We place and look after reception equipment in bank branches, clinics and public offices, and we build our own machines. We need a humanoid reception robot: a standing figure on a wheeled base, with a touchscreen in its chest. It drives up to visitors, greets and points with its arms, and issues queue tickets.

It works indoors on hard floors, at 5 to 35 °C, and is wiped with a damp cloth. Visitors will lean on the screen and put a foot on the base. One press must take power from wheels and arms. The robot must then stay put, even on a ramp, until someone restarts it on purpose. A single technician looks after it on site with hand tools.

It takes over three things we already use:
- a touch monitor, 256 x 164 x 10 mm, with M4 threads on a 75 mm square
- a ticket printer, body 103 x 57 x 55 mm, face 110 x 64 mm
- charging docks with two contacts 28 mm apart, 52 mm above the floor, giving 42 V and 3 A

We have a general machine, sheet-metal and assembly shop, and outside suppliers for castings, mouldings, printed and formed plastics, extrusions, springs, gears, electronics and coatings.

| Target | Value |
|---|---|
| Volume | 40 a year |
| Height | 1600 mm at most |
| Width and length, arms down | 650 mm each at most |
| Mass | 45 kg at most |
| Running time | 8 h at a mean 90 W |
| Recharge | 10 h |
| Speed | 0.8 m/s |
| Ramp; sill | 1 in 12; 5 mm |
| Push at 1.1 m height, any side | 40 N without toppling |
| Foot on the base | 300 N |
| Load in each hand | 0.2 kg |
| Hand raised to | 1400 mm |
| Screen centre above floor | 900 to 1200 mm |
| Obstacle sensing | 180° ahead |
| Battery change | 15 min |

**Design reasoning**

**Staying upright on a ramp and under a hand**

The push sets the base. 40 N at 1.1 m is 44 N m, on a slim figure that I budget at 40 kg. With the battery low between the legs, I estimate the centre of mass at 417 mm up and 19 mm ahead of the neck's axis.

Two drive wheels with castors only in front would be simplest. But the wheels stand 60 mm behind that axis, so the weight resists a backward push with only 392 N x 0.079 m = 31 N m. I therefore add two rear castors.

Six wheels bring their own trouble. At the foot of a 1 in 12 ramp, rigid drive wheels would hang about 7 mm clear and spin. So each wheel's carrier slides on two sprung posts, 12 mm down and 2 mm up. Four springs of 1.6 mm wire, squeezed from 76 to 50 mm, press with about 150 N. With the wheels' own 6.2 kg, that puts about 210 N on the floor.

Climbing takes 392 N x 0.083 = 33 N, or 1.1 N m a wheel. The hub motors are rated at 4 N m, and at a friction of 0.5 the tyres grip with 105 N. Their spring-applied brakes of 5 N m hold 143 N at the rim, so grip sets the limit there too. At 136 rpm a 140 mm wheel runs at 1.0 m/s.

Backward, the front castors lift at about 46 N m, which is too close to 44. Two aluminium skids with rubber soles under the heel, 8 mm off the floor, catch the robot at 7°. Just beyond that the drive wheels hang free, and it takes about 70 N m to go on. They can't hang lower, because on the ramp they come down by almost 6 mm.

The chassis is one 4 mm steel plate that follows the whole rim and takes its knocks. Castors, posts, legs and covers are all fastened to it.

**Rigid legs as cable ducts**

The legs needn't move. Each is a 40 x 40 x 2 square tube, leaning inward by 3.3°, with a flange welded to each end. The push stresses it by only about 6 MPa. Its size comes from stiffness and from the cables inside: power goes up the left leg and data up the right. One central column would be lighter, but it would stand where the battery lies.

A 4 mm hip plate, two 25 mm tubes and a bent shoulder beam form the torso frame. An aluminium tray on it carries computers, converters and the bus board.

**Arms that only gesture**

I give each arm five axes: shoulder swing and lift, upper-arm twist, elbow and wrist twist. Held straight out, the upper arm (0.65 kg at 0.12 m), elbow yoke with its shaft and covers (0.17 at 0.22), forearm (0.35 at 0.31), hand (0.27 at 0.43) and load (0.2 at 0.47) need 4.3 N m.

| Axis | Needed, N m | Rated / stall, N m |
|---|---|---|
| Shoulder swing, lift | 4.3 | 4 / 11.8 |
| Twist, elbow | 1.3 | 1.5 / 4.4 |
| Wrist twist | 0.1 | 1 / 2.9 |
| Head nod | 0.25 | 1 / 2.9 |
| One finger, 2 N at 25 mm | 0.05 | 0.05 / 0.15 |

These are bus servos with their gears, encoder and driver in one case. Straight out, the shoulder needs slightly more than its rated torque, though only about a third of its stall torque. That suits waving, not holding an arm out. So the controller lets an arm that has been held out for 10 s sink to 45° below level, where it needs 4.3 N m x cos 45° = 3.0 N m.

Hanging the arm straight on a servo's horn would put its bending into the servo's own bearings, and the loom would have to go round a joint that swings 180°. Instead, swing, twist and neck turn share one unit: a milled housing, two 6805 bearings and a hollow shaft. The bearings' centres are 10 mm apart, so about 5.5 N m of bending, counted from the bearings, loads each with 550 N, well inside a static rating near 3 kN. Below its bend the shoulder beam is 48 x 4 mm, with 41 mm left at the housing's upper screws: 50 MPa from that moment, and 107 MPa with the lift at its stall of 11.8 N m. It is S355.

The shaft's 12.5 mm bore lets the loom through with its plugs on. Two dogs on the shaft meet a hardened pin 5° beyond the working range, so an arm turned by hand can't tear the loom inside the shaft.

Five micro servos in each forearm pull the fingers by tendons. If they stayed still while the hand turned through 120°, the tendons would twist together. So their bed turns with the hand, and only one slack lead crosses the wrist. Crossed rods couple each finger's joints, so one tendon closes it and a spring opens it.

**Skins for forty a year**

Forty sets don't justify injection moulds. The large, smooth shells (shoe cover, leg halves, rim pan) are vacuum-formed ABS. That asks for draft and an even wall, so the legs split front and back. A formed sheet can't grow bosses, so printed ribs are bonded in. Under the toes and heels they also carry a foot's load to the chassis.

Shells full of bosses and ducts are sintered in PA12: chest, shorts, head, arms, hands. The torso splits at the belt to fit the printing machine. Joint parts are milled or turned aluminium, and yokes are bent from 3 mm sheet.

The monitor leans back by 25° so that a standing visitor looks more squarely at it, with the printer below. Lidar sits between the toes, looking out through an 11 mm gap under its cap. Three sonar pairs watch from the rim.

**Power, and the way in**

The docks' 42 V suits a pack with ten cells in series. To last 8 h at 80% of its capacity, it needs 720 Wh / 0.8 / 37 V = 24.3 Ah. Cells of 2.6 Ah, eight side by side, would give only 20.8 Ah, so I take cells of 3.2 Ah: 37 V x 25.6 Ah = 947 Wh. The 80 cells, 18.5 mm across, stand in seven rows of up to twelve, 130 x 222 mm, within the pack's 136 x 225 mm. Each arm has its own 24 V, 16 A converter, against 15.4 A with all its servos stalled. The stop button drops the contactor that feeds wheels and servos, and closes the wheel brakes. Only the start button restores them.

Assembly runs upward: running gear, shoe cover, lidar, legs, drive wheels and rim from below, shorts, torso frame, upper arms, chest, head and forearms. Then the battery goes in through a heel door with two screws. The shoes' tongues snap off over fuses, plugs and boards. A drive wheel drops out downward once its cable is unplugged and the rim pan and the wheel's axle clamp are off.

**What holds, and what doesn't yet**

| Target | Verdict |
|---|---|
| 40 a year | Not shown yet: no moulding or casting dies, only four forming moulds, but the shop's hours per robot must be added up |
| Height 1600 | Met: 1450 mm |
| Width, length 650 | Met: about 550 mm each |
| Mass 45 kg | 40 kg estimated; to be weighed |
| 8 h at 90 W | To be tested: 10.5 h from a new pack, 8.4 h at 80% of its capacity, less in the cold |
| Recharge 10 h | 25.6 Ah / 3 A = 8.5 h, plus the taper, with the main switch off. Computers drawing 0.44 A would make it 10 h before the taper, so they must be off or asleep in the dock; to be tested |
| 0.8 m/s | Met: 1.0 m/s |
| Ramp 1 in 12 | Force and brakes suffice while nobody pushes; the crest is to be tested |
| Sill 5 mm | To be tested: about 100 N needed from standstill, 105 N of grip. That is too thin on a guessed friction, so larger front castors should be sized |
| Push 40 N | Holds by calculation on the level and straight up or down a ramp; to be tested. Missed across a ramp: the base must grow wider, or the buyer agree to straight-only travel there |
| Foot 300 N | Missed at the toe's tip: after a drive forward, a front castor there carries over 400 N against its rated 392 N, so stronger castors are needed. Right over the castor it is about 367 N; the shell is to be tested |
| Hand load 0.2 kg | Met for gestures; missed for long holds straight out, which exceed the shoulder's rating. That takes a servo rated above 4.3 N m, unless the buyer can live with the 10 s limit |
| Hand at 1400 | Met: the knuckles reach about 1530 mm |
| Screen centre | Met: 1090 mm |
| Sensing 180° | About 220° estimated, less 4° behind the cap's front post, where a sonar watches; to be tested |
| Battery change 15 min | To be tested |
| One technician, hand tools | Screws and snaps suit hand tools; how one person raises or lays down 40 kg to reach the rim pan is still to be settled |
| Monitor, printer, dock | Met: all fit at the given sizes |
| Stop and restart | Missed on a ramp under a push from behind or from in front; the rest to be tested on the first robot |
| 5 to 35 °C | To be tested with the 60 mm fan |
| Damp cloth | To be tested: the seams and the vents in the back aren't sealed, and baffles behind them have yet to be designed |

Some weak spots remain. Sideways the base resists about 57 N m. Across a 1 in 12 ramp, the push's 44 N m and the slope's 14 would make 58 and could topple it, so the controller takes ramps only straight up or down, and turns on the level. Pushed from behind, it rocks forward by some 2.5° before the suspension runs out, and the drive wheels lose about half their grip meanwhile. Facing down a ramp, the slope takes still more weight off them. Of the 392 N x 0.201 m = 79 N m that keep the robot back, the push takes 44, the slope 14 and the rocking 7. The 14 N m left put 50 N on the drive wheels, 0.28 m behind the front castors' wheels, and 25 N of grip can't hold 33 N of slope and a push of 40 N. So the stop must also brake the front castors, in roll and swivel, as they then carry most of the weight. Facing up a ramp, a push at the screen and the slope make 58 N m, which lifts the front castors. Once the robot sits on its heel skids, their rubber soles hold 392 N x 0.5 = 196 N against 73 N; bare acetal, at a friction of about 0.2, would hold only 78 N. But after a climb the rear castors' wheels trail, 188 mm behind the neck's axis. The robot then leans back by about 5° without reaching its skids, and the drive wheels keep only some 60 N. Their 30 N of grip let it roll back until the castors have swung round. So the rear castors need brakes too. Size and room for the brakes on all four have to be worked out. At a ramp's crest 2 mm of upward travel isn't enough, so the rear castors lift. The weight still lies ahead of the drive wheels, so it should rock over gently.

The model below still has plain castors. It can't be released until they are braked and stronger.

design.py (build123d, millimetres) builds the pieces and their assembly, and ends with product, the parts list, where each made piece names the folder of its shop programs. Its other words: bodies: what moves as one, the first standing still; joins: how the copies of a body hold; joints: a tree, each at 0 in the pose drawn; stops: copies that meet at the end of a range; loops: pins that close a linkage; couples: gears, screws, belts and cables; rolls: how it runs on the floor; springs: their two ends; cables: drawn only; order: each copy with the way it comes from, and how far; show: about six seconds of the product at work; along: threaded on before the wire is fixed; yearly: how many are made in a year; spec: the ratings, loads, sizes and flows of such a product; turn: leaves its place by turning; drives: what moves each axis; tools: tool points with their payload. Part 1 of 5:

FILE: design.py
"""Humanoid reception robot: a wheeled base shaped like two shoes, rigid legs, two five-axis arms with tendon hands, and a head that turns and nods."""
import math
from functools import cache

from build123d import *


SHOULDER_X, SHOULDER_Z, UPPER_ARM, NOD_Z = 176, 1124, 232, 1212
RANGES = {"swing": (-30, 150), "lift": (7, 117), "twist": (-90, 90), "elbow": (0, 110), "wrist": (-20, 100), "finger": (0, 80), "turn": (-60, 60), "nod": (-15, 15)}  # an arm hangs 7 out from the hip
POSE = {1: dict(swing=141, lift=78, twist=-50, elbow=30, wrist=25), -1: dict(swing=39, lift=21, twist=-25, elbow=99, wrist=-8)}
HEAD_TURN = 43
SIDES = {1: "left", -1: "right"}

# ---------------------------------------------------------------- skins: rows of (z, x0, x1, y0, y1, fullness, waist)
WALL, GLUE, PLAY, SEAM = 2.5, 0.15, 0.3, 0.4  # shell wall, bond line, room round printed pieces and between trimmed edges
LAND = 1  # left on a printed edge that would run out to a feather
SHOE = ((60, 3, 232, -307, 182, 3.4), (76, 4, 231, -306, 180, 3.4), (95, 5, 229, -301, 175, 3.3), (115, 8, 226, -286, 167, 3.2), (135, 12, 222, -255, 155, 3.1),
        (155, 17, 217, -213, 142, 3), (180, 23, 210, -162, 122, 2.9), (205, 30, 202, -122, 96, 2.7), (228, 35, 194, -103, 72, 2.5), (246, 38, 188, -97, 60, 2.25), (260, 39, 186, -96, 57, 2.2))
INSTEP = ((60, -84, 84, -286, 167, 4), (76, -84, 84, -285, 165, 4), (95, -83, 83, -279, 160, 4), (112, -81, 81, -255, 152, 4), (128, -79, 79, -205, 142, 4),
          (150, -77, 77, -160, 125, 4), (172, -74, 74, -120, 98, 4), (186, -70, 70, -84, 60, 4), (191, -64, 64, -52, 26, 4))
SOLE = ((0, -285), (30, -287), (60, -299), (100, -306), (140, -306), (175, -297), (203, -273), (220, -230), (228, -170), (231, -63), (228, 44), (220, 104), (203, 147), (175, 171), (140, 180), (100, 180), (60, 174), (30, 167), (0, 166))
HEEL, HEEL_FROM, HEEL_RUN, HEEL_W = 80, 60, 120, 240  # shoes, instep and sole are drawn out backward, most in the middle, over the rear castors
LEG = ((210, -66, 66, -89, 52, 2.2), (300, -66, 66, -91, 49, 2.2), (380, -68, 68, -96, 45, 2.2), (450, -69, 69, -105, 41, 2.2), (520, -70, 70, -105, 43, 2.2),
       (590, -72, 72, -96, 52, 2.2), (660, -72, 72, -88, 61, 2.2), (736, -71, 71, -83, 66, 2.2))
SHORTS = ((690, -169, 169, -104, 84, 3.1, 0.7), (725, -167, 167, -108, 86, 3, 0.6), (750, -165, 165, -114, 88, 2.8, 0.3), (775, -163, 163, -121, 90, 2.6, 0.09),
          (810, -160, 160, -131, 93, 2.4, 0), (850, -157, 157, -139, 95, 2.25, 0), (880, -154, 154, -142, 96, 2.2, 0))
CHEST = ((835, -158, 158, -137, 95, 2.3), (870, -155, 155, -141, 96, 2.2), (900, -152, 152, -143, 96, 2.2), (950, -144, 144, -145, 96, 2.25), (1000, -136, 136, -144, 95, 2.35), (1050, -132, 132, -132, 93, 2.5),
         (1100, -133, 133, -110, 87, 2.7), (1135, -135, 135, -95, 80, 2.8), (1158, -130, 130, -86, 70, 2.7), (1170, -108, 108, -80, 63, 2.5), (1177, -62, 62, -62, 54, 2.1))
HEAD = ((1196, -47, 47, -49, 49, 2), (1203, -56, 56, -62, 57, 2), (1212, -66, 66, -78, 64, 2.1), (1225, -77, 77, -91, 73, 2.2), (1245, -88, 88, -100, 85, 2.2), (1270, -97, 97, -103, 96, 2.2),
        (1300, -101, 101, -101, 102, 2.2), (1340, -103, 103, -103, 102, 2.2), (1380, -101, 101, -102, 98, 2.2), (1410, -96, 96, -97, 92, 2.2))
NOSE = ((1264, -6, 6, -98, -90, 2), (1271, -13, 13, -110, -90, 2), (1279, -14, 14, -114, -90, 2), (1292, -10, 10, -109, -90, 2), (1310, -8, 8, -104, -90, 2), (1326, -7, 7, -102, -90, 2), (1336, -5, 5, -96, -90, 2))
CAP = ((-24, -123, 123, -138, 127, 2.15), (-6, -120, 120, -130, 122, 2.15), (12, -115, 115, -121, 116, 2.15), (28, -109, 109, -113, 110, 2.15), (50, -99, 99, -103, 99, 2.1),
       (70, -84, 84, -88, 83, 2.05), (88, -58, 58, -64, 57, 2), (99, -29, 29, -35, 26, 2), (102, -9, 9, -14, 5, 2))
BICEP = ((-204, -31, 33, -32, 32, 2), (-194, -39, 40, -40, 40, 2), (-187, -43, 45, -44, 44, 2), (-175, -45, 48, -47, 47, 2), (-150, -46, 49, -47, 47, 2), (-110, -44, 48, -46, 46, 2), (-60, -41, 46, -43, 43, 2), (-20, -38, 43, -40, 40, 2))
FOREARM = ((-232, -36, 39, -39, 39, 2), (-210, -37, 44, -41, 41, 2), (-185, -37, 45, -42, 42, 2), (-155, -36, 41, -40, 40, 2), (-125, -35, 37, -38, 38, 2), (-80, -36, 38, -38, 38, 2), (-45, -35, 43, -40, 40, 2), (-4, -34, 48, -42, 42, 2))
PALM = ((-244, -9, 9, -35, 35, 5), (-228, -12, 11, -35, 35, 4), (-208, -20, 15, -33, 33, 2.8), (-188, -27, 21, -30, 30, 2.3), (-172, -28, 26, -28, 28, 2), (-156, -27, 27, -27, 27, 2))

# ---------------------------------------------------------------- base
CHASSIS_Z, CHASSIS_T = 70, 4
DECK = CHASSIS_Z + CHASSIS_T
CHASSIS_GAP, CHASSIS_ARCS = 1, 60  # the plate follows the rim all round, and takes its knocks
RIM_WALL, RIM_FLOOR, STANDOFF_L = 3, 3.2, 35  # a sheet of 4, drawn thin
RIM_Z, RIM_DRAFT, STRIP_H, STRIP_GAP = CHASSIS_Z - STANDOFF_L - RIM_FLOOR, 3, 9, 28
STRIP_LEAD, SONAR_HOLE = (-100, 67.5), 14.25
COVER_WALL, COVER_Z, COLLAR_Z = 3, DECK + SEAM / 2, 246
TONGUE_X, TONGUE_W, TONGUE_Z, TONGUE_T = 120, 106, 142, 2.5
DIMPLE, DIMPLE_D, DIMPLE_PITCH, BEAD_W, BEAD_Y, BEAD_L = 1, 3, (9, 8), 6, -105, 56
LACE_X, LACE_Y, LACE_PITCH, LACE_W = 126, -152, 14, 68
SPEAKER_D, SPEAKER_Z, DUCT_D = 50, 152, 55
WINDOW, WINDOW_Y, PIP_D, PIP_CATCH, PIP_DROP = (92, 109), -161.5, 5.4, 0.8, 2.4  # under each tongue, the way to fuses, boards and plugs
LIDAR_Y, TOWER_D, TOWER_TOP, LIDAR_SHELF, LIDAR_CAP_Z, LIDAR_CAP_D, LIDAR_CAP_H = -192, 88, 193, 166, 204, 92, 15
TOWER_HOLE, CAP_POST = TOWER_D + 2, 2.5  # the cap's thin post stands over the prow
CAP_LEG, CAP_LEGS = 6, (3, 270)  # width, count and first angle: the two rear legs stand where the shoes hide the view anyway
CAP_TAB = (2.2, 13)  # thickness and length of a leg's spring
TOWER_SCREWS, LIDAR_SCREWS = [(-31, 20), (31, 20), (0, -37)], [(-22, 0), (22, 0)]
SONAR_Z, SONAR_D, SONAR_PITCH = 52, 14, 28
SONARS = ((0, -285, 0), (189.5, -285.5, 42), (-189.5, -285.5, -42))  # x, y, heading
DOCK_Y = 228
CASTORS = ((126, -242), (-126, -242), (92, 166), (-92, 166))
SKIDS, SKID_D, SKID_HOLE, SKID_Z, SKID_SOLE, SKID_EDGE, SKID_TAP = ((40, 208), (-40, 208)), 20, 22, 8, 5, 3, ((5, 18), (4.2, 21))  # they land when the robot is pushed back by 7 degrees
CASTOR_D, CASTOR_W, CASTOR_TRAIL, CASTOR_SWING = 50, 18, 22, 100
WHEEL_X, WHEEL_Y, WHEEL_D, WHEEL_W, AXLE_D, AXLE_FLAT = 175, 60, 140, 44, 14, 6
DROOP, BUMP = 12, 2  # the foot of a ramp of 1 in 12 takes 8 of droop; past the bump the drive wheels brace the robot sideways
CARRIER_X, CARRIER_W, CARRIER_L, CARRIER_Z, CARRIER_H, CARRIER_LUG = 136, 28, 88, DECK + DROOP, 40, 38
POST_PITCH, POST_D, POST_H, BUSH_SEAT, BUSH_L, SPRING_D, SPRING_WIRE = 64, 10, 102, 14, CARRIER_H / 2, 18, 1.6  # two bushes butt in each seat, and share the bump
BUSH_D = BUSH_SEAT + 0.04  # ISO 2795 sintered bush: sold in s7 for a seat in H7, its bore closes to H7 as it is pressed in
CARRIER_LOW, LUG_DROP = CARRIER_Z - WHEEL_D / 2, AXLE_FLAT - 0.3  # heights from the axle
CABLE_BAY, CABLE_BAY_R = 32, 12  # inboard of each carrier the chassis leaves room for the motor's cable, down to full droop
CLAMP, CLAMP_HOLE, CLAMP_SCREWS, CLAMP_TAP = (24, CARRIER_LUG + 2, 8), 6.6, [(0, s * 13) for s in SIDES], ((6, 14), (5, 17))
POST_RUN, POST_NECK, POST_HEAD, POST_TAP = POST_D - 0.05, 13, (19, 4), ((6, 14), (5, 17))
POST_STEP, SPRING_COILS, SPRING_FREE = CARRIER_Z + CARRIER_H + BUMP - DECK, 10, 76  # four springs press with 155 N, and with 85 N at full droop
SPRING_L = DECK + POST_H - CARRIER_Z - CARRIER_H
BATTERY, BATTERY_Y, STRAP_T, STRAP_W, STRAP_X = (136, 225, 72), -20, 1.5, 60, 83
STRAP_END, STRAP_H, BATTERY_LIP, BATTERY_END = STRAP_X + 8, BATTERY[2] + 0.5, (90, 20), BATTERY_Y + BATTERY[1] / 2
DOOR_W, DOOR_Y, DOOR_END, DOOR_FOOT, DOOR_SCREWS = 144, 112, 260, 4, [(s * 24, 138) for s in SIDES]  # the battery slides out through the heel
PAD, PAD_GAP = (90, 30, 5), 3.5  # foam, squeezed by 30%
STRAP_SCREWS = [(s * STRAP_X, BATTERY_Y + y) for s in SIDES for y in (-18, 18)]
BLOCK_X, BLOCK_YS, BLOCK_H = 207, (-130, -40), 16
COVER_RIBS = {"Toe": ((80, -270), (((66, 190), (-231, -227)), ((78, 82), (-320, -227)), ((163, 167), (-320, -227)))),
              "Heel": ((125, 185), (((88, 145), (140, 144)), ((123, 127), (140, 260))))}  # screw, and the x and y of each wall
STANDOFFS = [(s * x, y) for s in SIDES for x, y in ((195, -175), (185, -35), (160, 165))]
POWER_AT, POWER_BOARD, DRIVER_AT, DRIVER = (TONGUE_X, WINDOW_Y), (84, 100), (-TONGUE_X, WINDOW_Y), (84, 76, 28)  # both lift out through the windows
BOARD_T, BOARD_EDGE, BOARD_LIFT = 1.6, 5, 8
BASE_CABLE_HOLES = ((66, -165), (-66, -165))
BUSHES = {"Long cable bush": (20, 17.4, 12, 4), "Large cable bush": (20, 17.4, 8, 4), "Medium cable bush": (14, 12, 8, 4)}  # hole, bore, length, wall

# ---------------------------------------------------------------- legs and torso
LEG_X, LEG_LEAN, LEG_SEAM, LEG_Z, LEG_WALL, RELIEF, LEG_DRAFT = 127, 3.3, -18, (224, 722), 1.8, 2.5, 5
LEG_PANELS = ((-52, 24, 585, 732, 16), (-58, 120, 462, 535, 6), (-58, 120, 392, 435, 6), (-52, 22, 215, 372, 20))  # y0, y1, z0, z1, corner radius
KNEE, KNEE_BUTTON_Z = ((54, 414, 30), (58, 465, 120), (54, 515, 120), (66, 587, 26)), 455
COLUMN, COLUMN_WALL, COLUMN_Y, HIP_Z = 40, 2, -30, 760
FLANGE, FLANGE_HOLE, FLANGE_BOLT, RIB_ZS, RIB_T = (52, 92, 8), 21, 35, (300, 660), 12
RIB_SCREW_X, RIB_SEAT, RIB_HOLE = 27, LEG_SEAM + 8, 7
HEM_Z, CROTCH_Z, BELT_Z, BELT_H, HIP_BUTTON = 698, 730, 870, 30, (87, 789)
BUCKLE_Y, BUCKLE_D, BUCKLE_RING, BUCKLE_FACE = -156, 86, 66, 61
BUCKLE_Z, WAIST_Z = BELT_Z + BELT_H / 2, BELT_Z + BELT_H
BUCKLE_SCREWS = [(s * 22, BUCKLE_Z + 29) for s in SIDES]
HIP_T, HIP_PLATE = 4, ((0, -50, 0), (30, -50, 10), (55, -80, 10), (112, -80, 15), (131, -45, 15), (131, 36, 12), (80, 56, 15), (0, 56, 0))
HIP_SCREWS = [(s * 123, y) for s in SIDES for y in (-35, 24)]
SPINE, SPINE_X, SPINE_Y, BEAM_T = 25, 55, 35, 4
NUT_HOLE, NUT_HEAD, NUT_L, NUT_THREAD = 6, (9, 1), 10, 4.5  # blind rivet nut M4
BEAM = ((0, -38, 0), (25, -38, 10), (45, -24, 10), (130, -24, 0), (130, 24, 0), (96, 24, 6), (76, 52, 8), (0, 52, 0))
BEAM_CABLE = (0, 39)
TRAY, TRAY_Z, TRAY_T, LUG_T = (136, 280), 930, 4, 2.5
TRAY_Y, BACK_Y = SPINE_Y - SPINE / 2 - NUT_HEAD[1] - TRAY_T, SPINE_Y + SPINE / 2 + NUT_HEAD[1]
TRAY_SCREWS = [(s * SPINE_X, z) for s in SIDES for z in (920, 1026)]  # all above the belt
CLIP_X, CLIP_Z, CLIP_REACH, CLIP_T = 37, 1062, 10, 1.2  # P-clips for the arms' cables
PC, PC_Z, ARM_PC, ARM_PC_Z, BUS_BOARD, BUS_Z = (104, 90, 38), 840, (100, 62, 22), 935, (130, 76), 1008  # the computers have their sockets in the free side and front faces
CONVERTER, CONVERTERS = (58, 46, 22), {"left": (24, 815), "right": (24, 887), "neck": (12, 959), "logic": (5, 1031)}  # volts and height; flying leads leave their upper faces
SCREEN_Y, SCREEN_Z, SCREEN_LEAN, SCREEN, SCREEN_RIM, SCREEN_ACTIVE, VESA = -140, 1090, 25, (256, 164, 10), 3, (217, 136), 75
PRINTER_Y, PRINTER_Z, PRINTER_FACE, PRINTER_BODY, PRINTER_SCREW = -147, 972, (110, 64), (103, 57, 55), 38
SOCKET_X, SOCKET_D, SOCKET_BORE = 138, 84, 69
NECK_D, NECK_TOP, START_AT = 95, 1228, (0, -68, 1176)
SWITCH_TRAVEL, SWITCH_DEPTH, SWITCH_TAB, STOP_TRAVEL, STOP_DEPTH, STOP_TAB, STOP_PITCH = 2.5, 33, 4, 4, 34, 6.66, 8.8  # catalogue sizes
STOP_AT, MAIN_AT, FAN_AT, FAN, FAN_T, FAN_PITCH = (0, 95, 1060), (0, 95, 1010), (0, 85, 960), 60, 15, 50
BACK_SCREWS = [(s * SPINE_X, z) for s in SIDES for z in (925, 1100)]
SEAM_SCREWS = [(s * x, z) for s in SIDES for x, z in ((126, 925), (110, 1060))]
SEAM_LUG, SPIGOT_D, SPIGOT_SEAT, SEAM_FLOAT = 12, 7, 7.4, 1  # spigots and screws lie in slots that point at their middle: the halves centre each other, however each has shrunk

# ---------------------------------------------------------------- joints, shared by shoulders, elbows and neck
SERVOS = {"large": (16, 46, 32, 42), "medium": (13, 33, 26, 42), "small": (10, 30, 20, 38)}  # axis to near end, to far end, width, height
SERVO_H, HORN_D, HORN_T, HORN_PCD, SERVO_HOLE, SERVO_FAR_HOLE, SERVO_HOLE_Y = 42, 25, 4, 19, 29, 41, 9
HUB_D, WRIST_PCD = 23, 14
YOKE_T, YOKE_W, YOKE_REACH, YOKE_BEND, YOKE_GAP = 3, 28, 51, 4, SERVO_H + 2 * HORN_T
BEARING, SPACER_L, BEARING_FLOAT = (25, 37, 7), 3, 0.2  # 6805; the outer rings find their own place in the seat, so that no screw loads the balls
MOUNT_GAP, MOUNT_T, MOUNT_BORE, HOUSING_L, HOUSING_NEAR, HOUSING_FAR, HOUSING_WINDOW = 4, BEAM_T, 33, 30, 25, 36, 11
BEAM_X, BEAM_Z, BEAM_LOW = SHOULDER_X - YOKE_REACH - MOUNT_GAP, NOD_Z - YOKE_REACH - MOUNT_GAP, SHOULDER_Z - HOUSING_FAR - 2
HOUSING_Z = MOUNT_GAP + MOUNT_T
SEAT_L, SEAT_D, SHAFT_D = 2 * (BEARING[2] + BEARING_FLOAT) + SPACER_L, BEARING[1] + 0.03, BEARING[0] + 0.01  # G7 with retaining compound, and k5, for the 6805 bearings
SHAFT_STEP, SHAFT_HOLE, WINDOW_X, HOUSING_TAP = HOUSING_Z + SEAT_L - BEARING_FLOAT, 3.4, 11, 11
SHAFT_L, SHAFT_BORE, SHAFT_COLLAR, SHAFT_SLOT = HOUSING_Z + HOUSING_L - HORN_T, 12.5, 28, 6  # an XT30 plug, 10.2 x 5.2, passes bore, slot and slits
LOOM_D, MOUTH_D = 5, SHAFT_BORE + 1
DOG_D, DOG_W, DOG_H, DOG_R, DOG_CUT, OVERRUN = 32, 6, 6, 1.5, 6.5, 5  # two dogs on a shaft meet a pin in its housing just past each end of the range
DOG_ANGLE, STOP_PIN_Z = RANGES["twist"][1] + OVERRUN, SHAFT_L - DOG_H / 2 - HOUSING_Z
STOP_PIN, STOP_PIN_SEAT, STOP_PIN_OUT, STOP_PIN_PITCH = (4, 16), 3.98, 3, 30  # ISO 8734
STOP_PIN_SEATS = {k: Rot(0, 0, k * STOP_PIN_PITCH) * Pos(0, 0, STOP_PIN_Z) for k in (-1, 0, 1)}  # a twist takes the middle one, a swing one of the outer ones, the neck both
DOWEL, DOWEL_OUT, DOWEL_SEAT, DOWEL_SLIP, DOWELS = (3, 8), 3, (2.98, 7), 3.02, [(0, s * HORN_PCD / 2) for s in SIDES]  # ISO 2338; with a diamond pin at each end of a shaft it centres and drives horn and yoke
DIAMOND_HEAD, DIAMOND_LAND, DIAMOND_WAIST = (2.98, 3.5), 0.8, 2.2  # the relieved head takes up 0.08 of error in the holes' distance
DIAMOND_SHANK, DIAMOND_SEAT = (3.5, 6), 3.48  # too thick to pass the hole in horn or yoke, so the pin is captive
PIN_SEATS = list(zip((DOWEL_SEAT[0], DIAMOND_SEAT), DOWELS))
YOKE_DOWELS = DOWELS + [(y, x) for x, y in DOWELS]
MOUNT_SCREWS = [(u, s * SERVO_HOLE_Y) for u in (SERVO_HOLE, -20) for s in SIDES]
SIDE_SCREWS = ((19, 12), (-19, 12))  # along and up the housing
SIDE_TAP = ((4, 6.5), (3.3, 8))  # M4: diameter and depth of the thread and of its drilled hole
HORN_SCREWS = [(s * HORN_PCD / 2 * math.sqrt(0.5), t * HORN_PCD / 2 * math.sqrt(0.5)) for s in SIDES for t in SIDES]
PLATE_T, PLATE_SCREWS = 3, [(s * SERVO_HOLE_Y, -u) for s in SIDES for u in (SERVO_HOLE, SERVO_FAR_HOLE)]

# ---------------------------------------------------------------- arms and hands
SKIRT_D, SKIRT_H = 76, 37.5  # the collar that two cheeks make round a yoke
BALL_R, BALL_BAND, ARM_WALL, CUFF_PROUD, CUFF_W = 44, 48, 2.2, 1.2, 22
SHOULDER_CUT, ELBOW_CUT, LOW_CUFF = (-39, 12), (-44, 33), (-194, -169)  # height on the axis and slant of the cuffs' upper edges
DECK_SCREW_Y = {"shoulder": 35, "elbow": 34}
TWIST_Z = YOKE_REACH - UPPER_ARM
GAUNTLET = ((-55, -157, 0), (11, -191, 22), (20, -223, 12), (55, -223, 0), (55, -260, 0), (-55, -260, 0))  # what is cut from the wrist, seen from the front
HATCH_Z, HATCH, HATCH_SLOT = -180, (54, 72), (46, 12)
KNOB_X, KNOB_ZS = -37, (-102, -158)
STUB_D, WRIST_SEAT_D, BED_T, PALM_SCREW_X = 22, 42, 4, 16.5
WRIST_SERVO_SCREWS = ((2, -58), (22, -58))
WRIST_SERVO_Z, WRIST_Z, PALM_Z, PALM_SCREW_Z = -75, -157, -161, -170
MICRO, DRUM_R, MICRO_AXIS, MICRO_SCREW, GROOVE = (23, 12, 24), 3, 6, 7, 26.5
FINGER_W, FINGER_T, FINGER_L, FINGER_TONGUE, PIN_D, TENDON_R, TENDON_D = 16, 16, 25, 9, 2, 6, 0.6
KNUCKLE_PIN, HEEL_R, TENDON_HOLE, KNOT_Z, PIN_PRESS, PIN_PLAY = 65, 6, 2, -12.5, 0.05, 0.1
CRANK, ROD_PIN_D, CRANK_PIN, ROD_T, ROD_W, ROD_EYE, ROD_HOLE = 4.2, 1.5, 8, 1, 2.4, 3.8, 1.55  # a crossed rod in each link turns the next joint as far as the one before
CRANK_X, CRANK_Z = (CRANK * f(math.radians(-RANGES["finger"][1] / 2)) for f in (math.cos, math.sin))
ROD_L, ROD_Y, CHANNEL_X = math.hypot(2 * CRANK_X, FINGER_L), FINGER_TONGUE / 2 - ROD_T - 0.1, CRANK + ROD_EYE / 2 + PLAY
CHANNEL_Y = ROD_Y - PLAY
FORK_PINS, TONGUE_PINS = ((PIN_D - PIN_PRESS, 0, 0), (ROD_PIN_D - PIN_PRESS, CRANK_X, CRANK_Z)), ((PIN_D + PIN_PLAY, 0, 0), (ROD_PIN_D - PIN_PRESS, -CRANK_X, CRANK_Z))  # drilled holes: d, x, z
RETURN_D, RETURN_WIRE, RETURN_Y = 3, 0.5, -3.2  # a spring of 5 to 12 N opens each finger and keeps its tendon taut
LINER_D, LINER_X, LINER_Z = 2, -5.3, 10  # a PTFE liner, and its seat above a knuckle
KNUCKLE_Z, FINGER_PITCH, FINGERS, TIPS = -240, 17, ("index", "middle", "ring", "little"), {"Finger tip": 26, "Long tip": 30, "Short tip": 18}
THUMB_AT, THUMB_SPREAD, THUMB_TURN = (-13, -42, -214), 42, 20
FINGER_SERVOS = {"thumb": (8, -12.6, -96), "middle": (8, 0, -96), "little": (8, 12.6, -96), "index": (15, -6.3, -120), "ring": (15, 6.3, -120)}  # middle of each one's back
GUIDE_Z, GUIDE_T, GUIDES = -136, 4, {"thumb": (-15, -5), "middle": (-15, 0), "little": (-15, 5), "index": (-11.5, -2.5), "ring": (-11.5, 2.5)}  # the liners' upper seats
HAND_CONVERTER, HAND_CONVERTER_Z, LOOP_R = (16, 30, 5), -112, (15, 22)  # the lead to it lies in a spiral on the bed's top
LOOP_SLACK = {1: 0, -1: 4}  # the right spiral lies unwound, and so wider
BED_HALF = FINGER_SERVOS["little"][1] + MICRO[1] / 2 + PLAY + 2

# ---------------------------------------------------------------- head
CHIN_Z, HEAD_SEAM = 1203, 12
THROAT, THROAT_Y = (53.5, 56.5), -1.5  # half axes and middle of the opening for the neck
CAP_AT, CAP_TILT, HEAD_RIM, HEAD_DECK = (0, -2, 1346), 15, 22, 16
VISOR_TOP, VISOR_LOW, TEMPLE = (28, 13), (0, -11), (-40, -10)  # heights of the visor's edges in front and behind, and where they step down
HEAD_SCREWS = [(s * 58, y) for s in SIDES for y in (-58, 58)]
EYE_AT, EYE_SPLAY, EYE, PUPIL, LENS_T, EYE_BOARD, EYE_GAP, EYE_SCREW = (44, -93.5, 1304), 19, (32, 41), 14, 3, (36, 58), 9, 24
MOUTH_Z, MOUTH, MOUTH_DEPTH = 1258, (42, 14), 4
EAR_AT, EAR = (100, 18, 1297), (20, 36)
CAMERA_AT, CAMERA_SCREW = (0, -100, 48), 13
MIC_Z, MIC_BOARD, MIC_RING, MIC_SCREW, MIC_Y = 84, 84, 33, 20, -3
MIC_DUCT_Z, MIC_GASKET = MIC_Z + BOARD_T + 1.4, (11, 6.5, 2)  # a foam ring round each microphone, squeezed by 30%, seals the board to the duct of its port
CAP_SCREW_X, CAP_SCREW_Y, CAP_SCREW_Z = 30, 93, 38

# ---------------------------------------------------------------- plugs, from the middle of each board
POWER_PLUGS = {"battery": (35, 25), "wheels": (-31, 35), "servos": (-31, 17), "logic": (-35, -8), "main": (-35, -22), "dock": (35, -26), "stop": (-22, -42), "start": (-8, -42), "lights": (6, -42), "brakes": (20, -42)}
BUS_PLUGS = {**{f"{side} {name}": (s * x, y) for s, side in SIDES.items() for name, x, y in (("feed", 57.5, 20), ("arm", 22, 32), ("line", 10, 32), ("swing", 22, 7))},
             "neck feed": (-57.5, 2), "neck": (-25, -5), "logic feed": (57.5, 2), "navigation": (48, -32), "speech": (37, -32), "printer": (26, -32), "screen": (15, -32),
             "sonar": (-46, -33), "host": (-30, -33), "stop": (-16, -33), "fan": (-4, -33)}
MIC_PLUGS = {"host": (0, 12), "eyes": (0, -5)}
EYE_PLUG = (0, 14)

PILOT, CLEAR, SKID_SINK = 2.3, 3.4, (5.5, 11.3)  # holes for tapping screws 2.9, for M3, and for countersunk M5
LOW, HIGH = (Align.CENTER, Align.CENTER, Align.MIN), (Align.CENTER, Align.CENTER, Align.MAX)
CUT, KEEP = Mode.SUBTRACT, Mode.INTERSECT


# ================================================================ shapes that many pieces start from
def even(rows):
    """Rows at even steps, on curves that pass through the given ones and never overshoot them."""
    rows = [(*r, 0)[:7] for r in rows]
    steps = [math.hypot(b[0] - a[0], max(abs(v - u) for u, v in zip(a[1:5], b[1:5]))) for a, b in zip(rows, rows[1:])]
    rates = [[(v - u) / h for u, v in zip(a, b)] for a, b, h in zip(rows, rows[1:], steps)]
    slopes = [rates[0], *([2 * p * q / (p + q) if p * q > 0 else 0 for p, q in zip(a, b)] for a, b in zip(rates, rates[1:])), rates[-1]]
    out, count = [], min(max(round(sum(steps) / 15), 10), 24)
    for i in range(count):
        s, k = i * sum(steps) / (count - 1), 0
        while k < len(steps) - 1 and s > steps[k]:
            s, k = s - steps[k], k + 1
        t, h = s / steps[k], steps[k]
        out.append([(1 + 2 * t) * (1 - t) ** 2 * a + t * (1 - t) ** 2 * h * p + t * t * (3 - 2 * t) * b + t * t * (t - 1) * h * q for a, b, p, q in zip(rows[k], rows[k + 1], slopes[k], slopes[k + 1])])
    return out


def section(row, mid, count, crowd):
    """Points round one row: widest at y = mid, drawn in by its waist at x = 0, where crowd sets them closer."""
    z, x0, x1, y0, y1, n, waist = row
    mid, points = (y0 + y1) / 2 if mid is None else mid, []
    for k in range(count):
        t = math.pi / 2 + 2 * math.pi * (k + 0.5) / count
        c, s = math.cos(t + crowd * math.sin(2 * t)), math.sin(t + crowd * math.sin(2 * t))
        r = (abs(c) ** n + abs(s) ** n) ** (-1 / n)
        x = (x1 - x0) / 2 * r * c
        points.append(Vector((x0 + x1) / 2 + x, mid + (y1 - mid if s > 0 else mid - y0) * r * s * (1 - waist / (1 + (x / 26) ** 2)), z))
    return points


def hoop(points):
    return Wire([Edge.make_spline(points, periodic=True, parameters=list(range(len(points) + 1)))])


def heeled(p):
    """A point of the base, drawn out with the heel."""
    return p + Vector(0, HEEL * (math.cos(math.pi / 2 * p.X / HEEL_W) * max(p.Y - HEEL_FROM, 0) / HEEL_RUN) ** 2)


@cache
def skin(rows, inset=0.0, mid=None, count=24, crowd=0.0, heel=False):
    """A smooth solid through rows, with its surface moved in by inset."""
    rings, wires = [[heeled(p) if heel else p for p in section(r, mid, count, crowd)] for r in even(rows)], []
    for k, ring in enumerate(rings):
        below, above = rings[max(k - 1, 0)], rings[min(k + 1, len(rings) - 1)]
        points = [p - (ring[(i + 1) % count] - ring[i - 1]).cross(above[i] - below[i]).normalized() * inset for i, p in enumerate(ring)]
        if k in (0, len(rings) - 1):
            level = sum(p.Z for p in points) / count
            points = [Vector(p.X, p.Y, level) for p in points]
        wires.append(hoop(points))
    return Solid.make_loft(wires)


def shoe(inset=0.0):
    return skin(SHOE, inset, None, 32, heel=True)


def instep(inset=0.0):
    return skin(INSTEP, inset, heel=True)


def leg(inset=0.0, way=-1):
    """The body of a leg's front (way -1) or back half; it is widest beyond the seam, which gives the half its draft."""
    return skin(LEG, inset, LEG_SEAM - way * 9)


def shorts(inset=0.0):
    return skin(SHORTS, inset, 0, 44, 0.3)


def chest(inset=0.0):
    return skin(CHEST, inset, 0)


def head(inset=0.0):
    return skin(HEAD, inset, 0)


def sole_points(inset):
    """The base's outline in plan, moved in by inset."""
    ring = [heeled(Vector(x, y)) for x, y in SOLE] + [heeled(Vector(-x, y)) for x, y in SOLE[-2:0:-1]]
    along = [((ring[(i + 1) % len(ring)] - p).normalized() + (p - ring[i - 1]).normalized()).normalized() for i, p in enumerate(ring)]
    return [p + Vector(-t.Y, t.X) * inset for p, t in zip(ring, along)]


def sole_curve(inset, z=0.0):
    spans = [(b - a).length for a, b in zip(sole_points(0), [*sole_points(0)[1:], sole_points(0)[0]])]
    return Edge.make_spline([p + Vector(0, 0, z) for p in sole_points(inset)], periodic=True, parameters=[sum(spans[:k]) for k in range(len(spans) + 1)])


def sole(inset, z0, z1):
    """The base's outline between two heights, with the rim's draft."""
    return Solid.make_loft([Wire([sole_curve(inset + (DECK - z) * math.tan(math.radians(RIM_DRAFT)), z)]) for z in (z0, z1)], ruled=True)


def slab(x=(-600, 600), y=(-600, 600), z=(-600, 1600)):
    """A block between the given faces; those left out lie far away."""
    return Solid.make_box(abs(x[1] - x[0]), abs(y[1] - y[0]), abs(z[1] - z[0]), Plane((min(x), min(y), min(z))))


def rod(d, a, b):
    """A round bar or hole from point a to point b."""
    way = Vector(b) - Vector(a)
    return Solid.make_cylinder(d / 2, way.length, Plane(a, z_dir=way))


def rounded(corners):
    """A face with the corners (x, y, radius)."""
    with BuildSketch() as face:
        Polygon(*[c[:2] for c in corners], align=None)
        for x, y, r in corners:
            if r:
                fillet(face.vertices().sort_by_distance((x, y, 0))[0], r)
    shape = face.sketch.face()
    return shape if shape.normal_at().Z > 0 else -shape


def both_halves(half):
    """All corners of an outline that is symmetric about x = 0."""
    side = [c for c in half if c[0]]
    return side + [(-x, y, r) for x, y, r in side[::-1]]


def corners_of(size, edge):
    return [(s * (size[0] / 2 - edge), t * (size[1] / 2 - edge)) for s in SIDES for t in SIDES]


def holes(d, spots, z=(-100, 100)):
    return [rod(d, (x, y, z[0]), (x, y, z[1])) for x, y in spots]


def sink(at, way, hole=CLEAR, seat=6.8):
    """Seat and hole for a countersunk screw whose head is flush at the point; way leads out of the work."""
    plane, depth = Plane(at, z_dir=way), (seat - hole) / 2
    return Solid.make_cone(hole / 2, seat / 2, depth, plane.offset(-depth)) + Solid.make_cylinder(hole / 2, 5, plane.offset(-5))


def pip(d, at, way):
    """A round catch that stands out along way, and ramps in and out."""
    return Solid.make_sphere(d / 2, Plane(at, x_dir=(-1, 0, 0) if way[2] else (0, 0, -1), z_dir=way))


def reach(body, start, way):
    """Where a line last leaves a body."""
    return max((point for point, _ in body.find_intersection_points(Axis(start, way))), key=Vector(way).dot)


def slant(cut, drop=0.0):
    """The plane of a cuff's upper edge, lowered by drop."""
    return Location((0, 0, cut[0])) * Rot(0, -cut[1], 0) * Pos(0, 0, -drop)


def column_x(z):
    return LEG_X - z * math.tan(math.radians(LEG_LEAN))


CAP_FRAME = Location(CAP_AT) * Rot(-CAP_TILT, 0, 0)
SCREEN_FRAME = Location((0, SCREEN_Y, SCREEN_Z)) * Rot(90 - SCREEN_LEAN, 0, 0)
CAMERA_FRAME = Location(CAMERA_AT) * Rot(90 + CAP_TILT, 0, 0)
EYE_FRAMES = [Pos(s * EYE_AT[0], *EYE_AT[1:]) * Rot(0, 0, s * EYE_SPLAY) * Rot(90, 0, 0) for s in SIDES]
LEG_FRAMES = {s: Pos(s * LEG_X, 0, 0) * Rot(0, -s * LEG_LEAN, 0) for s in SIDES}
MIC_SCREWS = [(MIC_SCREW * math.cos(math.radians(a)), MIC_SCREW * math.sin(math.radians(a))) for a in (30, 150, 270)]
MIC_PORTS = [(MIC_RING * math.cos(math.radians(a)), MIC_Y + MIC_RING * math.sin(math.radians(a))) for a in range(0, 360, 60)]
SONAR_FRAMES = [Pos(x, y, SONAR_Z) * Rot(0, 0, heading) * Rot(90, 0, 0) for x, y, heading in SONARS]
DOCK_FRAME = Pos(0, DOCK_Y, SONAR_Z) * Rot(-90, 0, 0)


def finger_frames(side):
    """Each finger's first pin in the hand: the finger points down z and closes toward -x."""
    thumb = Pos(THUMB_AT[0], side * THUMB_AT[1], THUMB_AT[2]) * Rot(0, 0, -side * THUMB_TURN) * Rot(-side * THUMB_SPREAD, 0, 0)
    return {"thumb": thumb, **{name: Pos(0, side * (k - 1.5) * FINGER_PITCH, KNUCKLE_Z) for k, name in enumerate(FINGERS)}}


# ================================================================ base
def chassis_holes():
    """The chassis's plain holes (x, y, d) and its tapped ones (x, y, thread)."""
    plain = [(x, y, 8.5) for x, y in CASTORS] + [(x, y, 20) for x, y in BASE_CABLE_HOLES] + [(x, LIDAR_Y + y, CLEAR) for x, y in TOWER_SCREWS]
    for s in SIDES:
        plain += [(s * column_x(DECK), COLUMN_Y, 20)] + [(s * column_x(DECK), COLUMN_Y + t * FLANGE_BOLT, 9) for t in SIDES] + [(s * CARRIER_X, WHEEL_Y + t * POST_PITCH / 2, 6.6) for t in SIDES] + [(s * BLOCK_X, y, CLEAR) for y in BLOCK_YS]
        plain += [(s * x, y, CLEAR) for (x, y), _ in COVER_RIBS.values()]
    tapped = [(x, y, 4) for x, y in STRAP_SCREWS + STANDOFFS + DOOR_SCREWS] + [(DRIVER_AT[0], DRIVER_AT[1] + s * (DRIVER[0] / 2 + 6), 3) for s in SIDES]
    return plain, tapped + [(POWER_AT[0] + x, POWER_AT[1] + y, 3) for x, y in corners_of(POWER_BOARD, BOARD_EDGE)]


def wheel_well(side, lug):
    """Corners of the opening for a drive wheel, and for its carrier's lug where that passes too."""
    x0, x1, y = WHEEL_X - WHEEL_W / 2 - 3, WHEEL_X + WHEEL_W / 2 + 3, WHEEL_D / 2 + (3 if lug else -3)
    corners = [(x0, -y, 6), (x1, -y, 6), (x1, y, 6), (x0, y, 6)]
    if lug:
        x, y = CARRIER_X - CARRIER_W / 2 - CABLE_BAY, CARRIER_LUG / 2 + 6
        corners += [(x0, y, 2), (x, y, CABLE_BAY_R), (x, -y, CABLE_BAY_R), (x0, -y, 2)]
    return [(side * x, WHEEL_Y + y, r) for x, y, r in corners]


def make_chassis():
    plain, tapped = chassis_holes()
    edge, wells = sole_curve(RIM_WALL + CHASSIS_GAP), [rounded(wheel_well(s, True)) for s in SIDES]
    outline = Face(Wire([Edge.make_three_point_arc(*(edge.position_at((k + t) / CHASSIS_ARCS % 1) for t in (0, 0.5, 1))) for k in range(CHASSIS_ARCS)]))
    with BuildPart() as chassis:
        with BuildSketch():
            add(outline)
            add(wells, mode=CUT)
            for x, y, d in plain + tapped:
                with Locations((x, y)):
                    Circle(d / 2, mode=CUT)
        extrude(amount=CHASSIS_T)
        add([sink((x, y, CHASSIS_T), (0, 0, 1), *SKID_SINK) for x, y in SKIDS], mode=CUT)
    return chassis.part


def rim_body(inset, top):
    """The rim pan's outside, or with an inset its room, with the rounded lower edge."""
    with BuildPart() as body:
        add(sole(inset, RIM_Z + (RIM_FLOOR if inset else 0), top))
        fillet(body.edges().group_by(Axis.Z)[0], 5 if inset else 8.5)
    return body.part


def make_rim_pan():
    outside, room, wells = rim_body(0, DECK - SEAM), rim_body(RIM_WALL, DECK + 2), [rounded(wheel_well(s, False)) for s in SIDES]
    with BuildPart() as pan:
        add(outside)
        add(room, mode=CUT)
        with BuildSketch(Plane.XY.offset(RIM_Z - 1)):
            add(wells)
            with Locations(*CASTORS):
                Circle(CASTOR_SWING / 2)
            with Locations(*SKIDS):
                Circle(SKID_HOLE / 2)
            with Locations(*STANDOFFS):
                Circle(2.25)
        extrude(amount=RIM_FLOOR + 1.2, mode=CUT)
        add([frame * rod(SONAR_HOLE, (s * SONAR_PITCH / 2, 0, -8), (s * SONAR_PITCH / 2, 0, 5)) for frame in (*SONAR_FRAMES, DOCK_FRAME) for s in SIDES], mode=CUT)
        add([rod(4, (s * 222, STRIP_LEAD[0], STRIP_LEAD[1]), (s * 240, STRIP_LEAD[0], STRIP_LEAD[1])) for s in SIDES], mode=CUT)  # for the light strips' leads
    return pan.part


def shoes(inset):
    """Both shoes and the instep between them as one body."""
    return instep(inset).fuse(shoe(inset), shoe(inset).mirror(Plane.YZ))


def window_plan(side, inset=0.0):
    """The opening under a tongue."""
    return rounded([(side * TONGUE_X + s * (WINDOW[0] / 2 - inset), WINDOW_Y + t * (WINDOW[1] / 2 - inset), 10 - inset) for s, t in ((-1, -1), (1, -1), (1, 1), (-1, 1))])


def door_plan(inset=0.0):
    """The opening in the heel."""
    return rounded(both_halves(((DOOR_W / 2 - inset, DOOR_Y + inset, 7 - inset), (DOOR_W / 2 - inset, DOOR_END, 0))))


def upright(plan):
    return Solid.extrude(plan, (0, 0, COLLAR_Z))


def make_shoe_cover():
    openings = [upright(plan) for plan in (window_plan(1), window_plan(-1), door_plan())]
    with BuildPart() as cover:
        add(shoes(0) & slab(z=(COVER_Z, COLLAR_Z)))
        add(shoes(COVER_WALL), mode=CUT)
        add(openings + holes(TOWER_HOLE, [(0, LIDAR_Y)], (DECK + 20, COLLAR_Z)), mode=CUT)
    return cover.part


def make_battery_door():  # its wall and foam pad press the battery against the tray's lip
    plan, wall, inside = upright(door_plan(SEAM)), BATTERY_END + PAD_GAP, instep(1)
    with BuildPart() as door:
        add(shoes(0) & slab(z=(DECK, COLLAR_Z)))
        add(plan, mode=KEEP)
        add(shoes(COVER_WALL), mode=CUT)
        add(inside & slab((-PAD[0] / 2, PAD[0] / 2), (wall, DOOR_END), (DECK, DECK + DOOR_FOOT)))
        add(slab((-PAD[0] / 2, PAD[0] / 2), (wall, wall + DOOR_FOOT), (DECK, DECK + PAD[1] + 10)))
        add([inside & slab((x - 1.5, x + 1.5), (wall, DOOR_END), (DECK, DECK + PAD[1] + 10)) for x, _ in DOOR_SCREWS] + [inside & well for well in holes(13, DOOR_SCREWS, (DECK, COLLAR_Z))])
        add(holes(4.5, DOOR_SCREWS) + holes(9, DOOR_SCREWS, (DECK + DOOR_FOOT, COLLAR_Z)), mode=CUT)
    return door.part

@cache
def make_tongue_left():  # snaps into its window
    outer, inner = (upright(window_plan(1, inset)) for inset in (SEAM, SEAM + 1.6))
    with BuildPart() as spigot:  # each side is slit free over 40, and springs
        add(outer)
        add(shoe(-1), mode=KEEP)
        add([inner, shoe(7.5)], mode=CUT)
        add((slab(y=(WINDOW_Y - 20, WINDOW_Y + 20), z=(DECK + 20, COLLAR_Z)) & shoe(0.2)) - shoe(1.4), mode=CUT)
        for s in SIDES:
            edge = reach(shoe(COVER_WALL), (TONGUE_X + s * WINDOW[0] / 2, WINDOW_Y, 0), (0, 0, 1))
            add(pip(PIP_D, edge + Vector(s * (PIP_CATCH - PIP_D / 2), 0, -PIP_DROP), (s, 0, 0)))
    with BuildPart() as laces:
        with BuildSketch(Plane.XY.offset(TONGUE_Z)):
            with Locations((LACE_X, LACE_Y - LACE_PITCH / 2)):
                with GridLocations(0, LACE_PITCH, 1, 5):
                    SlotOverall(LACE_W, 6)
            with Locations(*[(TONGUE_X + s * (TONGUE_W - BEAD_W - 2) / 2, BEAD_Y) for s in SIDES]):  # a bead up each edge to the collar
                SlotOverall(BEAD_L, BEAD_W, rotation=90)
        extrude(amount=COLLAR_Z - TONGUE_Z)
        add(shoe(-TONGUE_T - 2.5), mode=KEEP)
    with BuildPart() as dimples:  # blind, so that nothing drips on the boards
        with BuildSketch(Plane.XY.offset(TONGUE_Z - 10)):
            for x, y, counts in ((0, -54, (8, 3)), (0, 36, (8, 2)), (-44, -11, (2, 8)), (40, -15, (1, 7))):
                with Locations((LACE_X + x, LACE_Y + y)):
                    with GridLocations(*DIMPLE_PITCH, *counts):
                        Circle(DIMPLE_D / 2)
        extrude(amount=COLLAR_Z)
        add(shoe(DIMPLE - TONGUE_T), mode=CUT)
    with BuildPart() as tongue:
        with BuildSketch(Plane.XY.offset(TONGUE_Z - 10)):
            with Locations((TONGUE_X, -141)):
                RectangleRounded(TONGUE_W, 160, 14)
        extrude(amount=COLLAR_Z - TONGUE_Z + 10)
        add(shoe(-TONGUE_T), mode=KEEP)
        add(laces.part)
        add(shoe(-GLUE), mode=CUT)
        add(spigot.part)
        add(rod(DUCT_D, (LACE_X, LACE_Y, SPEAKER_Z), (LACE_X, LACE_Y, COLLAR_Z)) & shoe(-1))  # the speaker's duct
        add(rod(SPEAKER_D - 5, (LACE_X, LACE_Y, SPEAKER_Z - 1), (LACE_X, LACE_Y, COLLAR_Z)) & shoe(-0.5), mode=CUT)
        with BuildSketch(Plane.XY.offset(SPEAKER_Z + 8)):
            with Locations((LACE_X, LACE_Y)):
                with GridLocations(0, LACE_PITCH, 1, 3):
                    SlotOverall(SPEAKER_D - 2, 4)
        extrude(amount=COLLAR_Z, mode=CUT)
        add(dimples.part, mode=CUT)
    return tongue.part


def make_tongue_right():
    return mirror(make_tongue_left(), Plane.YZ)


@cache
def make_cover_block_left():  # bonded into the shoe cover
    with BuildPart() as block:
        add(slab((BLOCK_X - 6, 240), (BLOCK_YS[0] - 7, BLOCK_YS[1] + 7), (DECK, DECK + BLOCK_H)))
        add(shoe(COVER_WALL + GLUE), mode=KEEP)
        add(slab((BLOCK_X - 7, BLOCK_X + 14), (BLOCK_YS[0] + 7, BLOCK_YS[1] - 7), (DECK + 3, DECK + 30)), mode=CUT)
        add(holes(PILOT, [(BLOCK_X, y) for y in BLOCK_YS], (DECK, DECK + 12)), mode=CUT)
    return block.part


def make_cover_block_right():
    return mirror(make_cover_block_left(), Plane.YZ)


@cache
def cover_rib(end):  # bonded into the shoe cover, it takes a foot's weight down to the chassis
    screw, walls = COVER_RIBS[end]
    with BuildPart() as rib:
        add([slab(x, y, (DECK, COLLAR_Z)) for x, y in walls] + holes(10, [screw], (DECK, DECK + BLOCK_H)))
        add(shoe(COVER_WALL + GLUE), mode=KEEP)
        add(holes(PILOT, [screw], (DECK, DECK + 12)), mode=CUT)
    return rib.part


def make_toe_rib_left():
    return cover_rib("Toe")


def make_toe_rib_right():
    return mirror(cover_rib("Toe"), Plane.YZ)


def make_heel_rib_left():
    return cover_rib("Heel")


def make_heel_rib_right():
    return mirror(cover_rib("Heel"), Plane.YZ)


def make_heel_skid():  # hangs from z = 0
    with BuildPart() as skid:
        Cylinder(SKID_D / 2, CHASSIS_Z - SKID_Z - SKID_SOLE, align=HIGH)
        add([rod(d, (0, 0, 0), (0, 0, -depth)) for d, depth in SKID_TAP], mode=CUT)
    return skid.part


def make_lidar_tower():
    with BuildPart() as tower:
        with BuildSketch(Plane.XY.offset(DECK)):
            Circle(TOWER_D / 2)
        extrude(amount=TOWER_TOP - DECK)
        with BuildSketch(Plane.XY.offset(DECK + 56)):  # the prow
            Polygon((0, -TOWER_D / 2 - 4), (17, -TOWER_D / 2 + 4), (-17, -TOWER_D / 2 + 4), align=None)
        extrude(amount=TOWER_TOP - DECK - 56)
        add(holes(TOWER_D - 2 * WALL, [(0, 0)], (DECK, LIDAR_SHELF - 3)) + holes(TOWER_D - 8, [(0, 0)], (LIDAR_SHELF, TOWER_TOP)), mode=CUT)
        add(holes(11, TOWER_SCREWS, (DECK, DECK + 14)))
        add(holes(PILOT, TOWER_SCREWS, (DECK, DECK + 12)) + holes(CLEAR, LIDAR_SCREWS, (DECK, TOWER_TOP)) + holes(12, [(0, 26)], (DECK, TOWER_TOP)), mode=CUT)
        add(rod(14, (0, 0, DECK + 26), (-40, 30, DECK + 26)), mode=CUT)  # way out for the lidar's cable
        with Locations((0, 0, TOWER_TOP)):  # grooves and dimples for the cap's legs
            with PolarLocations(TOWER_D / 2 - 4, *CAP_LEGS):
                Box(2 * (CAP_TAB[0] + 0.1), CAP_LEG + PLAY, CAP_TAB[1] + 1, align=HIGH, mode=CUT)
                with Locations((0, 0, 2.1 - CAP_TAB[1])):
                    Box(2 * (CAP_TAB[0] + 0.8), CAP_LEG + PLAY, 3.1, align=HIGH, mode=CUT)
    return tower.part


def make_lidar_cap():
    with BuildPart() as cap:
        with Locations((0, 0, LIDAR_CAP_Z)):
            Cylinder(LIDAR_CAP_D / 2, LIDAR_CAP_H, align=LOW)
            fillet(cap.edges().sort_by(Axis.Z)[-1], 6)
            Cylinder(TOWER_D / 2 - 4, LIDAR_CAP_H - 3, align=LOW, mode=CUT)
            with PolarLocations(TOWER_D / 2 - 2, *CAP_LEGS):
                Box(4, CAP_LEG, LIDAR_CAP_Z - TOWER_TOP, align=HIGH)
                with Locations((CAP_TAB[0] / 2 - 2, 0, TOWER_TOP - LIDAR_CAP_Z)):  # each leg springs over a bead of 0.5
                    Box(CAP_TAB[0], CAP_LEG, CAP_TAB[1], align=HIGH)
                    with Locations(Location((CAP_TAB[0] / 2 - 0.4, 0, 1.1 - CAP_TAB[1]), (90, 0, 0))):
                        Cylinder(1, CAP_LEG)
        add([slab((s * CAP_POST / 2, s * CAP_LEG), (-LIDAR_CAP_D / 2, 0), (TOWER_TOP + LAND, LIDAR_CAP_Z)) for s in SIDES], mode=CUT)
        with BuildSketch(Plane.XY.offset(LIDAR_CAP_Z + LIDAR_CAP_H)):
            Circle(30)
            Circle(28.5, mode=CUT)
        extrude(amount=-0.8, mode=CUT)
    return cap.part


def carrier_outline():
    """Its lug is open downward, so that the wheel drops out under the robot."""
    top, r = CARRIER_LOW + CARRIER_H, AXLE_D / 2
    body = rounded(both_halves(((CARRIER_LUG / 2, -LUG_DROP, 1), (CARRIER_LUG / 2, CARRIER_LOW, 5.5), (CARRIER_L / 2, CARRIER_LOW, 1), (CARRIER_L / 2, top, 1))))
    with BuildSketch() as outline:
        add(body)
        with Locations((0, -r)):
            SlotCenterToCenter(AXLE_D, AXLE_D, rotation=90, mode=CUT)
    return outline.sketch.face()


def make_wheel_carrier():  # built about the wheel's axle, which runs along x
    outline = carrier_outline()
    with BuildPart() as carrier:
        with BuildSketch(Plane.YZ):
            add(outline)
        extrude(amount=CARRIER_W / 2, both=True)
        add(holes(BUSH_SEAT, [(0, s * POST_PITCH / 2) for s in SIDES]), mode=CUT)
        for d, depth in CLAMP_TAP:
            add(holes(d, CLAMP_SCREWS, (-LUG_DROP, depth - LUG_DROP)), mode=CUT)
    return carrier.part


def make_axle_clamp():  # bears on the axle's flat, 0.3 short of the carrier
    with BuildPart() as clamp:
        with BuildSketch():
            RectangleRounded(*CLAMP[:2], 3)
            with Locations(*CLAMP_SCREWS):
                Circle(CLAMP_HOLE / 2, mode=CUT)
        extrude(amount=CLAMP[2])
    return clamp.part


def make_spring_post():  # its step is the bump stop
    r, neck, head, top = POST_RUN / 2, POST_NECK / 2, POST_HEAD[0] / 2, POST_H + POST_HEAD[1]
    with BuildPart() as post:
        with BuildSketch(Plane.XZ):
            Polygon((0, 0), (r - 0.5, 0), (r, 0.5), (r, POST_STEP), (neck, POST_STEP), (neck, POST_H), (head, POST_H), (head, top), (0, top), align=None)
        revolve(axis=Axis.Z)
        add([rod(d, (0, 0, 0), (0, 0, depth)) for d, depth in POST_TAP], mode=CUT)
    return post.part


def make_wheel_spring():
    with BuildPart() as spring:
        Cylinder(SPRING_D / 2, SPRING_L, align=LOW)
        Cylinder(SPRING_D / 2 - SPRING_WIRE, SPRING_L, align=LOW, mode=CUT)
    return spring.part


def bent_strip(path, thickness, width, radius=None):
    """Sheet along a path of corners in the XZ plane (its mid-plane), bent to the radius, or to one thickness."""
    with BuildPart() as strip:
        with BuildSketch(Plane.XZ):
            with BuildLine() as line:
                FilletPolyline(*path, radius=(radius or thickness) + thickness / 2)
            trace(line.line, line_width=thickness)
        extrude(amount=width / 2, both=True)
    return strip.part


def make_battery_tray():  # built with its length along x
    half, t = BATTERY[1] / 2, STRAP_T
    strip = bent_strip([(-half - t / 2, BATTERY_LIP[1]), (-half - t / 2, t / 2), (half, t / 2)], t, BATTERY_LIP[0])
    with BuildPart() as tray:
        add(strip)
        add(slab((-STRAP_W / 2, STRAP_W / 2), (-STRAP_END, STRAP_END), (0, t)))
        add(holes(4.5, [(y - BATTERY_Y, x) for x, y in STRAP_SCREWS]), mode=CUT)
    return tray.part


def make_battery_strap():
    x, top, t = BATTERY[0] / 2 + 2 * STRAP_T, STRAP_H + STRAP_T / 2, STRAP_T
    strip = bent_strip([(-STRAP_END, t / 2), (-x, t / 2), (-x, top), (x, top), (x, t / 2), (STRAP_END, t / 2)], t, STRAP_W)
    with BuildPart() as strap:
        add(strip)
        add(holes(4.5, [(x, y - BATTERY_Y) for x, y in STRAP_SCREWS]), mode=CUT)
    return strap.part


# ================================================================ legs: each is built upright and leans as a whole
def leg_body(inset, way):
    """One half of the leg with its raised side panels and knee straps."""
    panels, slope, root = [], math.tan(math.radians(LEG_DRAFT)), LEG_SEAM - way * 12
    step = inset * (0.85 if way < 0 else 0.95)  # the sheet thins on the steps, more on the deeper half
    for y0, y1, z0, z1, r in LEG_PANELS:
        end = y0 + step if way < 0 else y1 - step
        taper, flare = abs(end - LEG_SEAM) * slope + step, step - 12 * slope
        outline = rounded(((root, z0 + flare, 0), (end, z0 + taper, r - inset), (end, z1 - taper, r - inset), (root, z1 - flare, 0)))
        with BuildPart() as panel:
            with BuildSketch(Plane.YZ):
                add(outline)
            extrude(amount=100, both=True)
            add(leg(inset - RELIEF, way), mode=KEEP)
            if not inset:
                walls = [f for f in panel.faces().filter_by(GeomType.BSPLINE, reverse=True) if abs(f.center().Y - root) > 1]
                fillet([e for f in walls for e in f.edges().filter_by(GeomType.LINE, reverse=True)], RELIEF - 0.2)
        panels.append(panel.part.solid())
    return leg(inset, way).fuse(*panels)


def leg_shell(way):
    outside, room = leg_body(0, way), leg_body(LEG_WALL, way)
    with BuildPart() as shell:
        add(outside)
        add(slab(y=(LEG_SEAM + way * 0.09, way * 200), z=LEG_Z), mode=KEEP)
        add(room, mode=CUT)
        if way > 0:  # a driver's way to the ribs' screws
            add([rod(RIB_HOLE, (s * RIB_SCREW_X, 0, z), (s * RIB_SCREW_X, 100, z)) for s in SIDES for z in RIB_ZS], mode=CUT)
    return shell.part


def make_leg_front():
    return leg_shell(-1)


def make_leg_back():
    return leg_shell(1)


def make_knee_pad():
    outline = rounded(both_halves(KNEE))
    steps = [Solid.extrude(Plane.XZ.offset(40) * face, (0, -100, 0)) & leg(-rise) for face, rise in ((outline, 3.5), (Face(outline.outer_wire().offset_2d(-8)), 7))]
    rim = outline.outer_wire().offset_2d(-LAND)
    side = sorted((p.Y, p.X) for p in (rim @ (k / 60) for k in range(60)) if p.X > 45)
    land = [(reach(leg(-GLUE), (x, 0, z), (0, -1, 0)).Y, z) for z, x in side]
    with BuildPart() as pad:
        add(steps)
        add(leg(-GLUE), mode=CUT)
        with BuildSketch(Plane.YZ):  # blunts the edges that lie on the leg
            with BuildLine():
                Spline(*land)
                Polyline(land[0], (land[0][0], LEG_Z[0]), (0, LEG_Z[0]), (0, LEG_Z[1]), (land[-1][0], LEG_Z[1]), land[-1])
            make_face()
        extrude(amount=100, both=True, mode=CUT)
        with BuildSketch(Plane.XZ.offset(110)):
            with Locations((0, KNEE_BUTTON_Z)):
                Circle(12)
        extrude(amount=4)
        with BuildSketch(Plane.XZ.offset(112.5)):
            with Locations((0, KNEE_BUTTON_Z)):
                Circle(9)
                Circle(6, mode=CUT)
        extrude(amount=4, mode=CUT)
    return pad.part


def leg_rib(z, way):  # bonded into its shell; two screws draw a front and a back one on to the column
    with BuildPart() as rib:
        add(leg(LEG_WALL + GLUE, way) & slab(y=(LEG_SEAM + way * SEAM, way * 200), z=(z - RIB_T / 2, z + RIB_T / 2)))
        add(slab((-COLUMN / 2 - PLAY, COLUMN / 2 + PLAY), (COLUMN_Y - COLUMN / 2, COLUMN_Y + COLUMN / 2)), mode=CUT)
        with BuildSketch(Plane.XY.offset(z - RIB_T)):
            with Locations(*[(s * 45, LEG_SEAM + way * 18) for s in SIDES]):
                Circle(10)
            with Locations((0, LEG_SEAM + way * (37 if way > 0 else 53))):
                SlotOverall(36, 24)
        extrude(amount=2 * RIB_T, mode=CUT)
        for x in (-RIB_SCREW_X, RIB_SCREW_X):
            add([rod(CLEAR, (x, LEG_SEAM, z), (x, 100, z)), rod(RIB_HOLE, (x, RIB_SEAT, z), (x, 100, z)), rod(PILOT, (x, LEG_SEAM, z), (x, LEG_SEAM - 14, z))], mode=CUT)
    return rib.part


def make_front_ankle_rib():
    return leg_rib(RIB_ZS[0], -1)


def make_back_ankle_rib():
    return leg_rib(RIB_ZS[0], 1)


def make_front_thigh_rib():
    return leg_rib(RIB_ZS[1], -1)


def make_back_thigh_rib():
    return leg_rib(RIB_ZS[1], 1)


def square_tube(size, wall, z0, z1):
    with BuildPart() as tube:
        with BuildSketch(Plane.XY.offset(z0)):
            RectangleRounded(size, size, 2 * wall)
            RectangleRounded(size - 2 * wall, size - 2 * wall, wall, mode=CUT)
        extrude(amount=z1 - z0)
    return tube.part


def make_leg_column():  # both ends are mitred by the leg's lean
    tube = square_tube(COLUMN, COLUMN_WALL, 0, 800)
    with BuildPart() as column:
        add(tube)
        add(Rot(0, LEG_LEAN, 0) * slab(z=(DECK + FLANGE[2], HIP_Z - FLANGE[2])), mode=KEEP)
    return column.part


def make_column_flange():
    with BuildPart() as flange:
        with BuildSketch():
            RectangleRounded(*FLANGE[:2], 8)
            Circle(FLANGE_HOLE / 2, mode=CUT)
            with GridLocations(0, 2 * FLANGE_BOLT, 1, 2):
                Circle(4, mode=CUT)
        extrude(amount=FLANGE[2])
    return flange.part
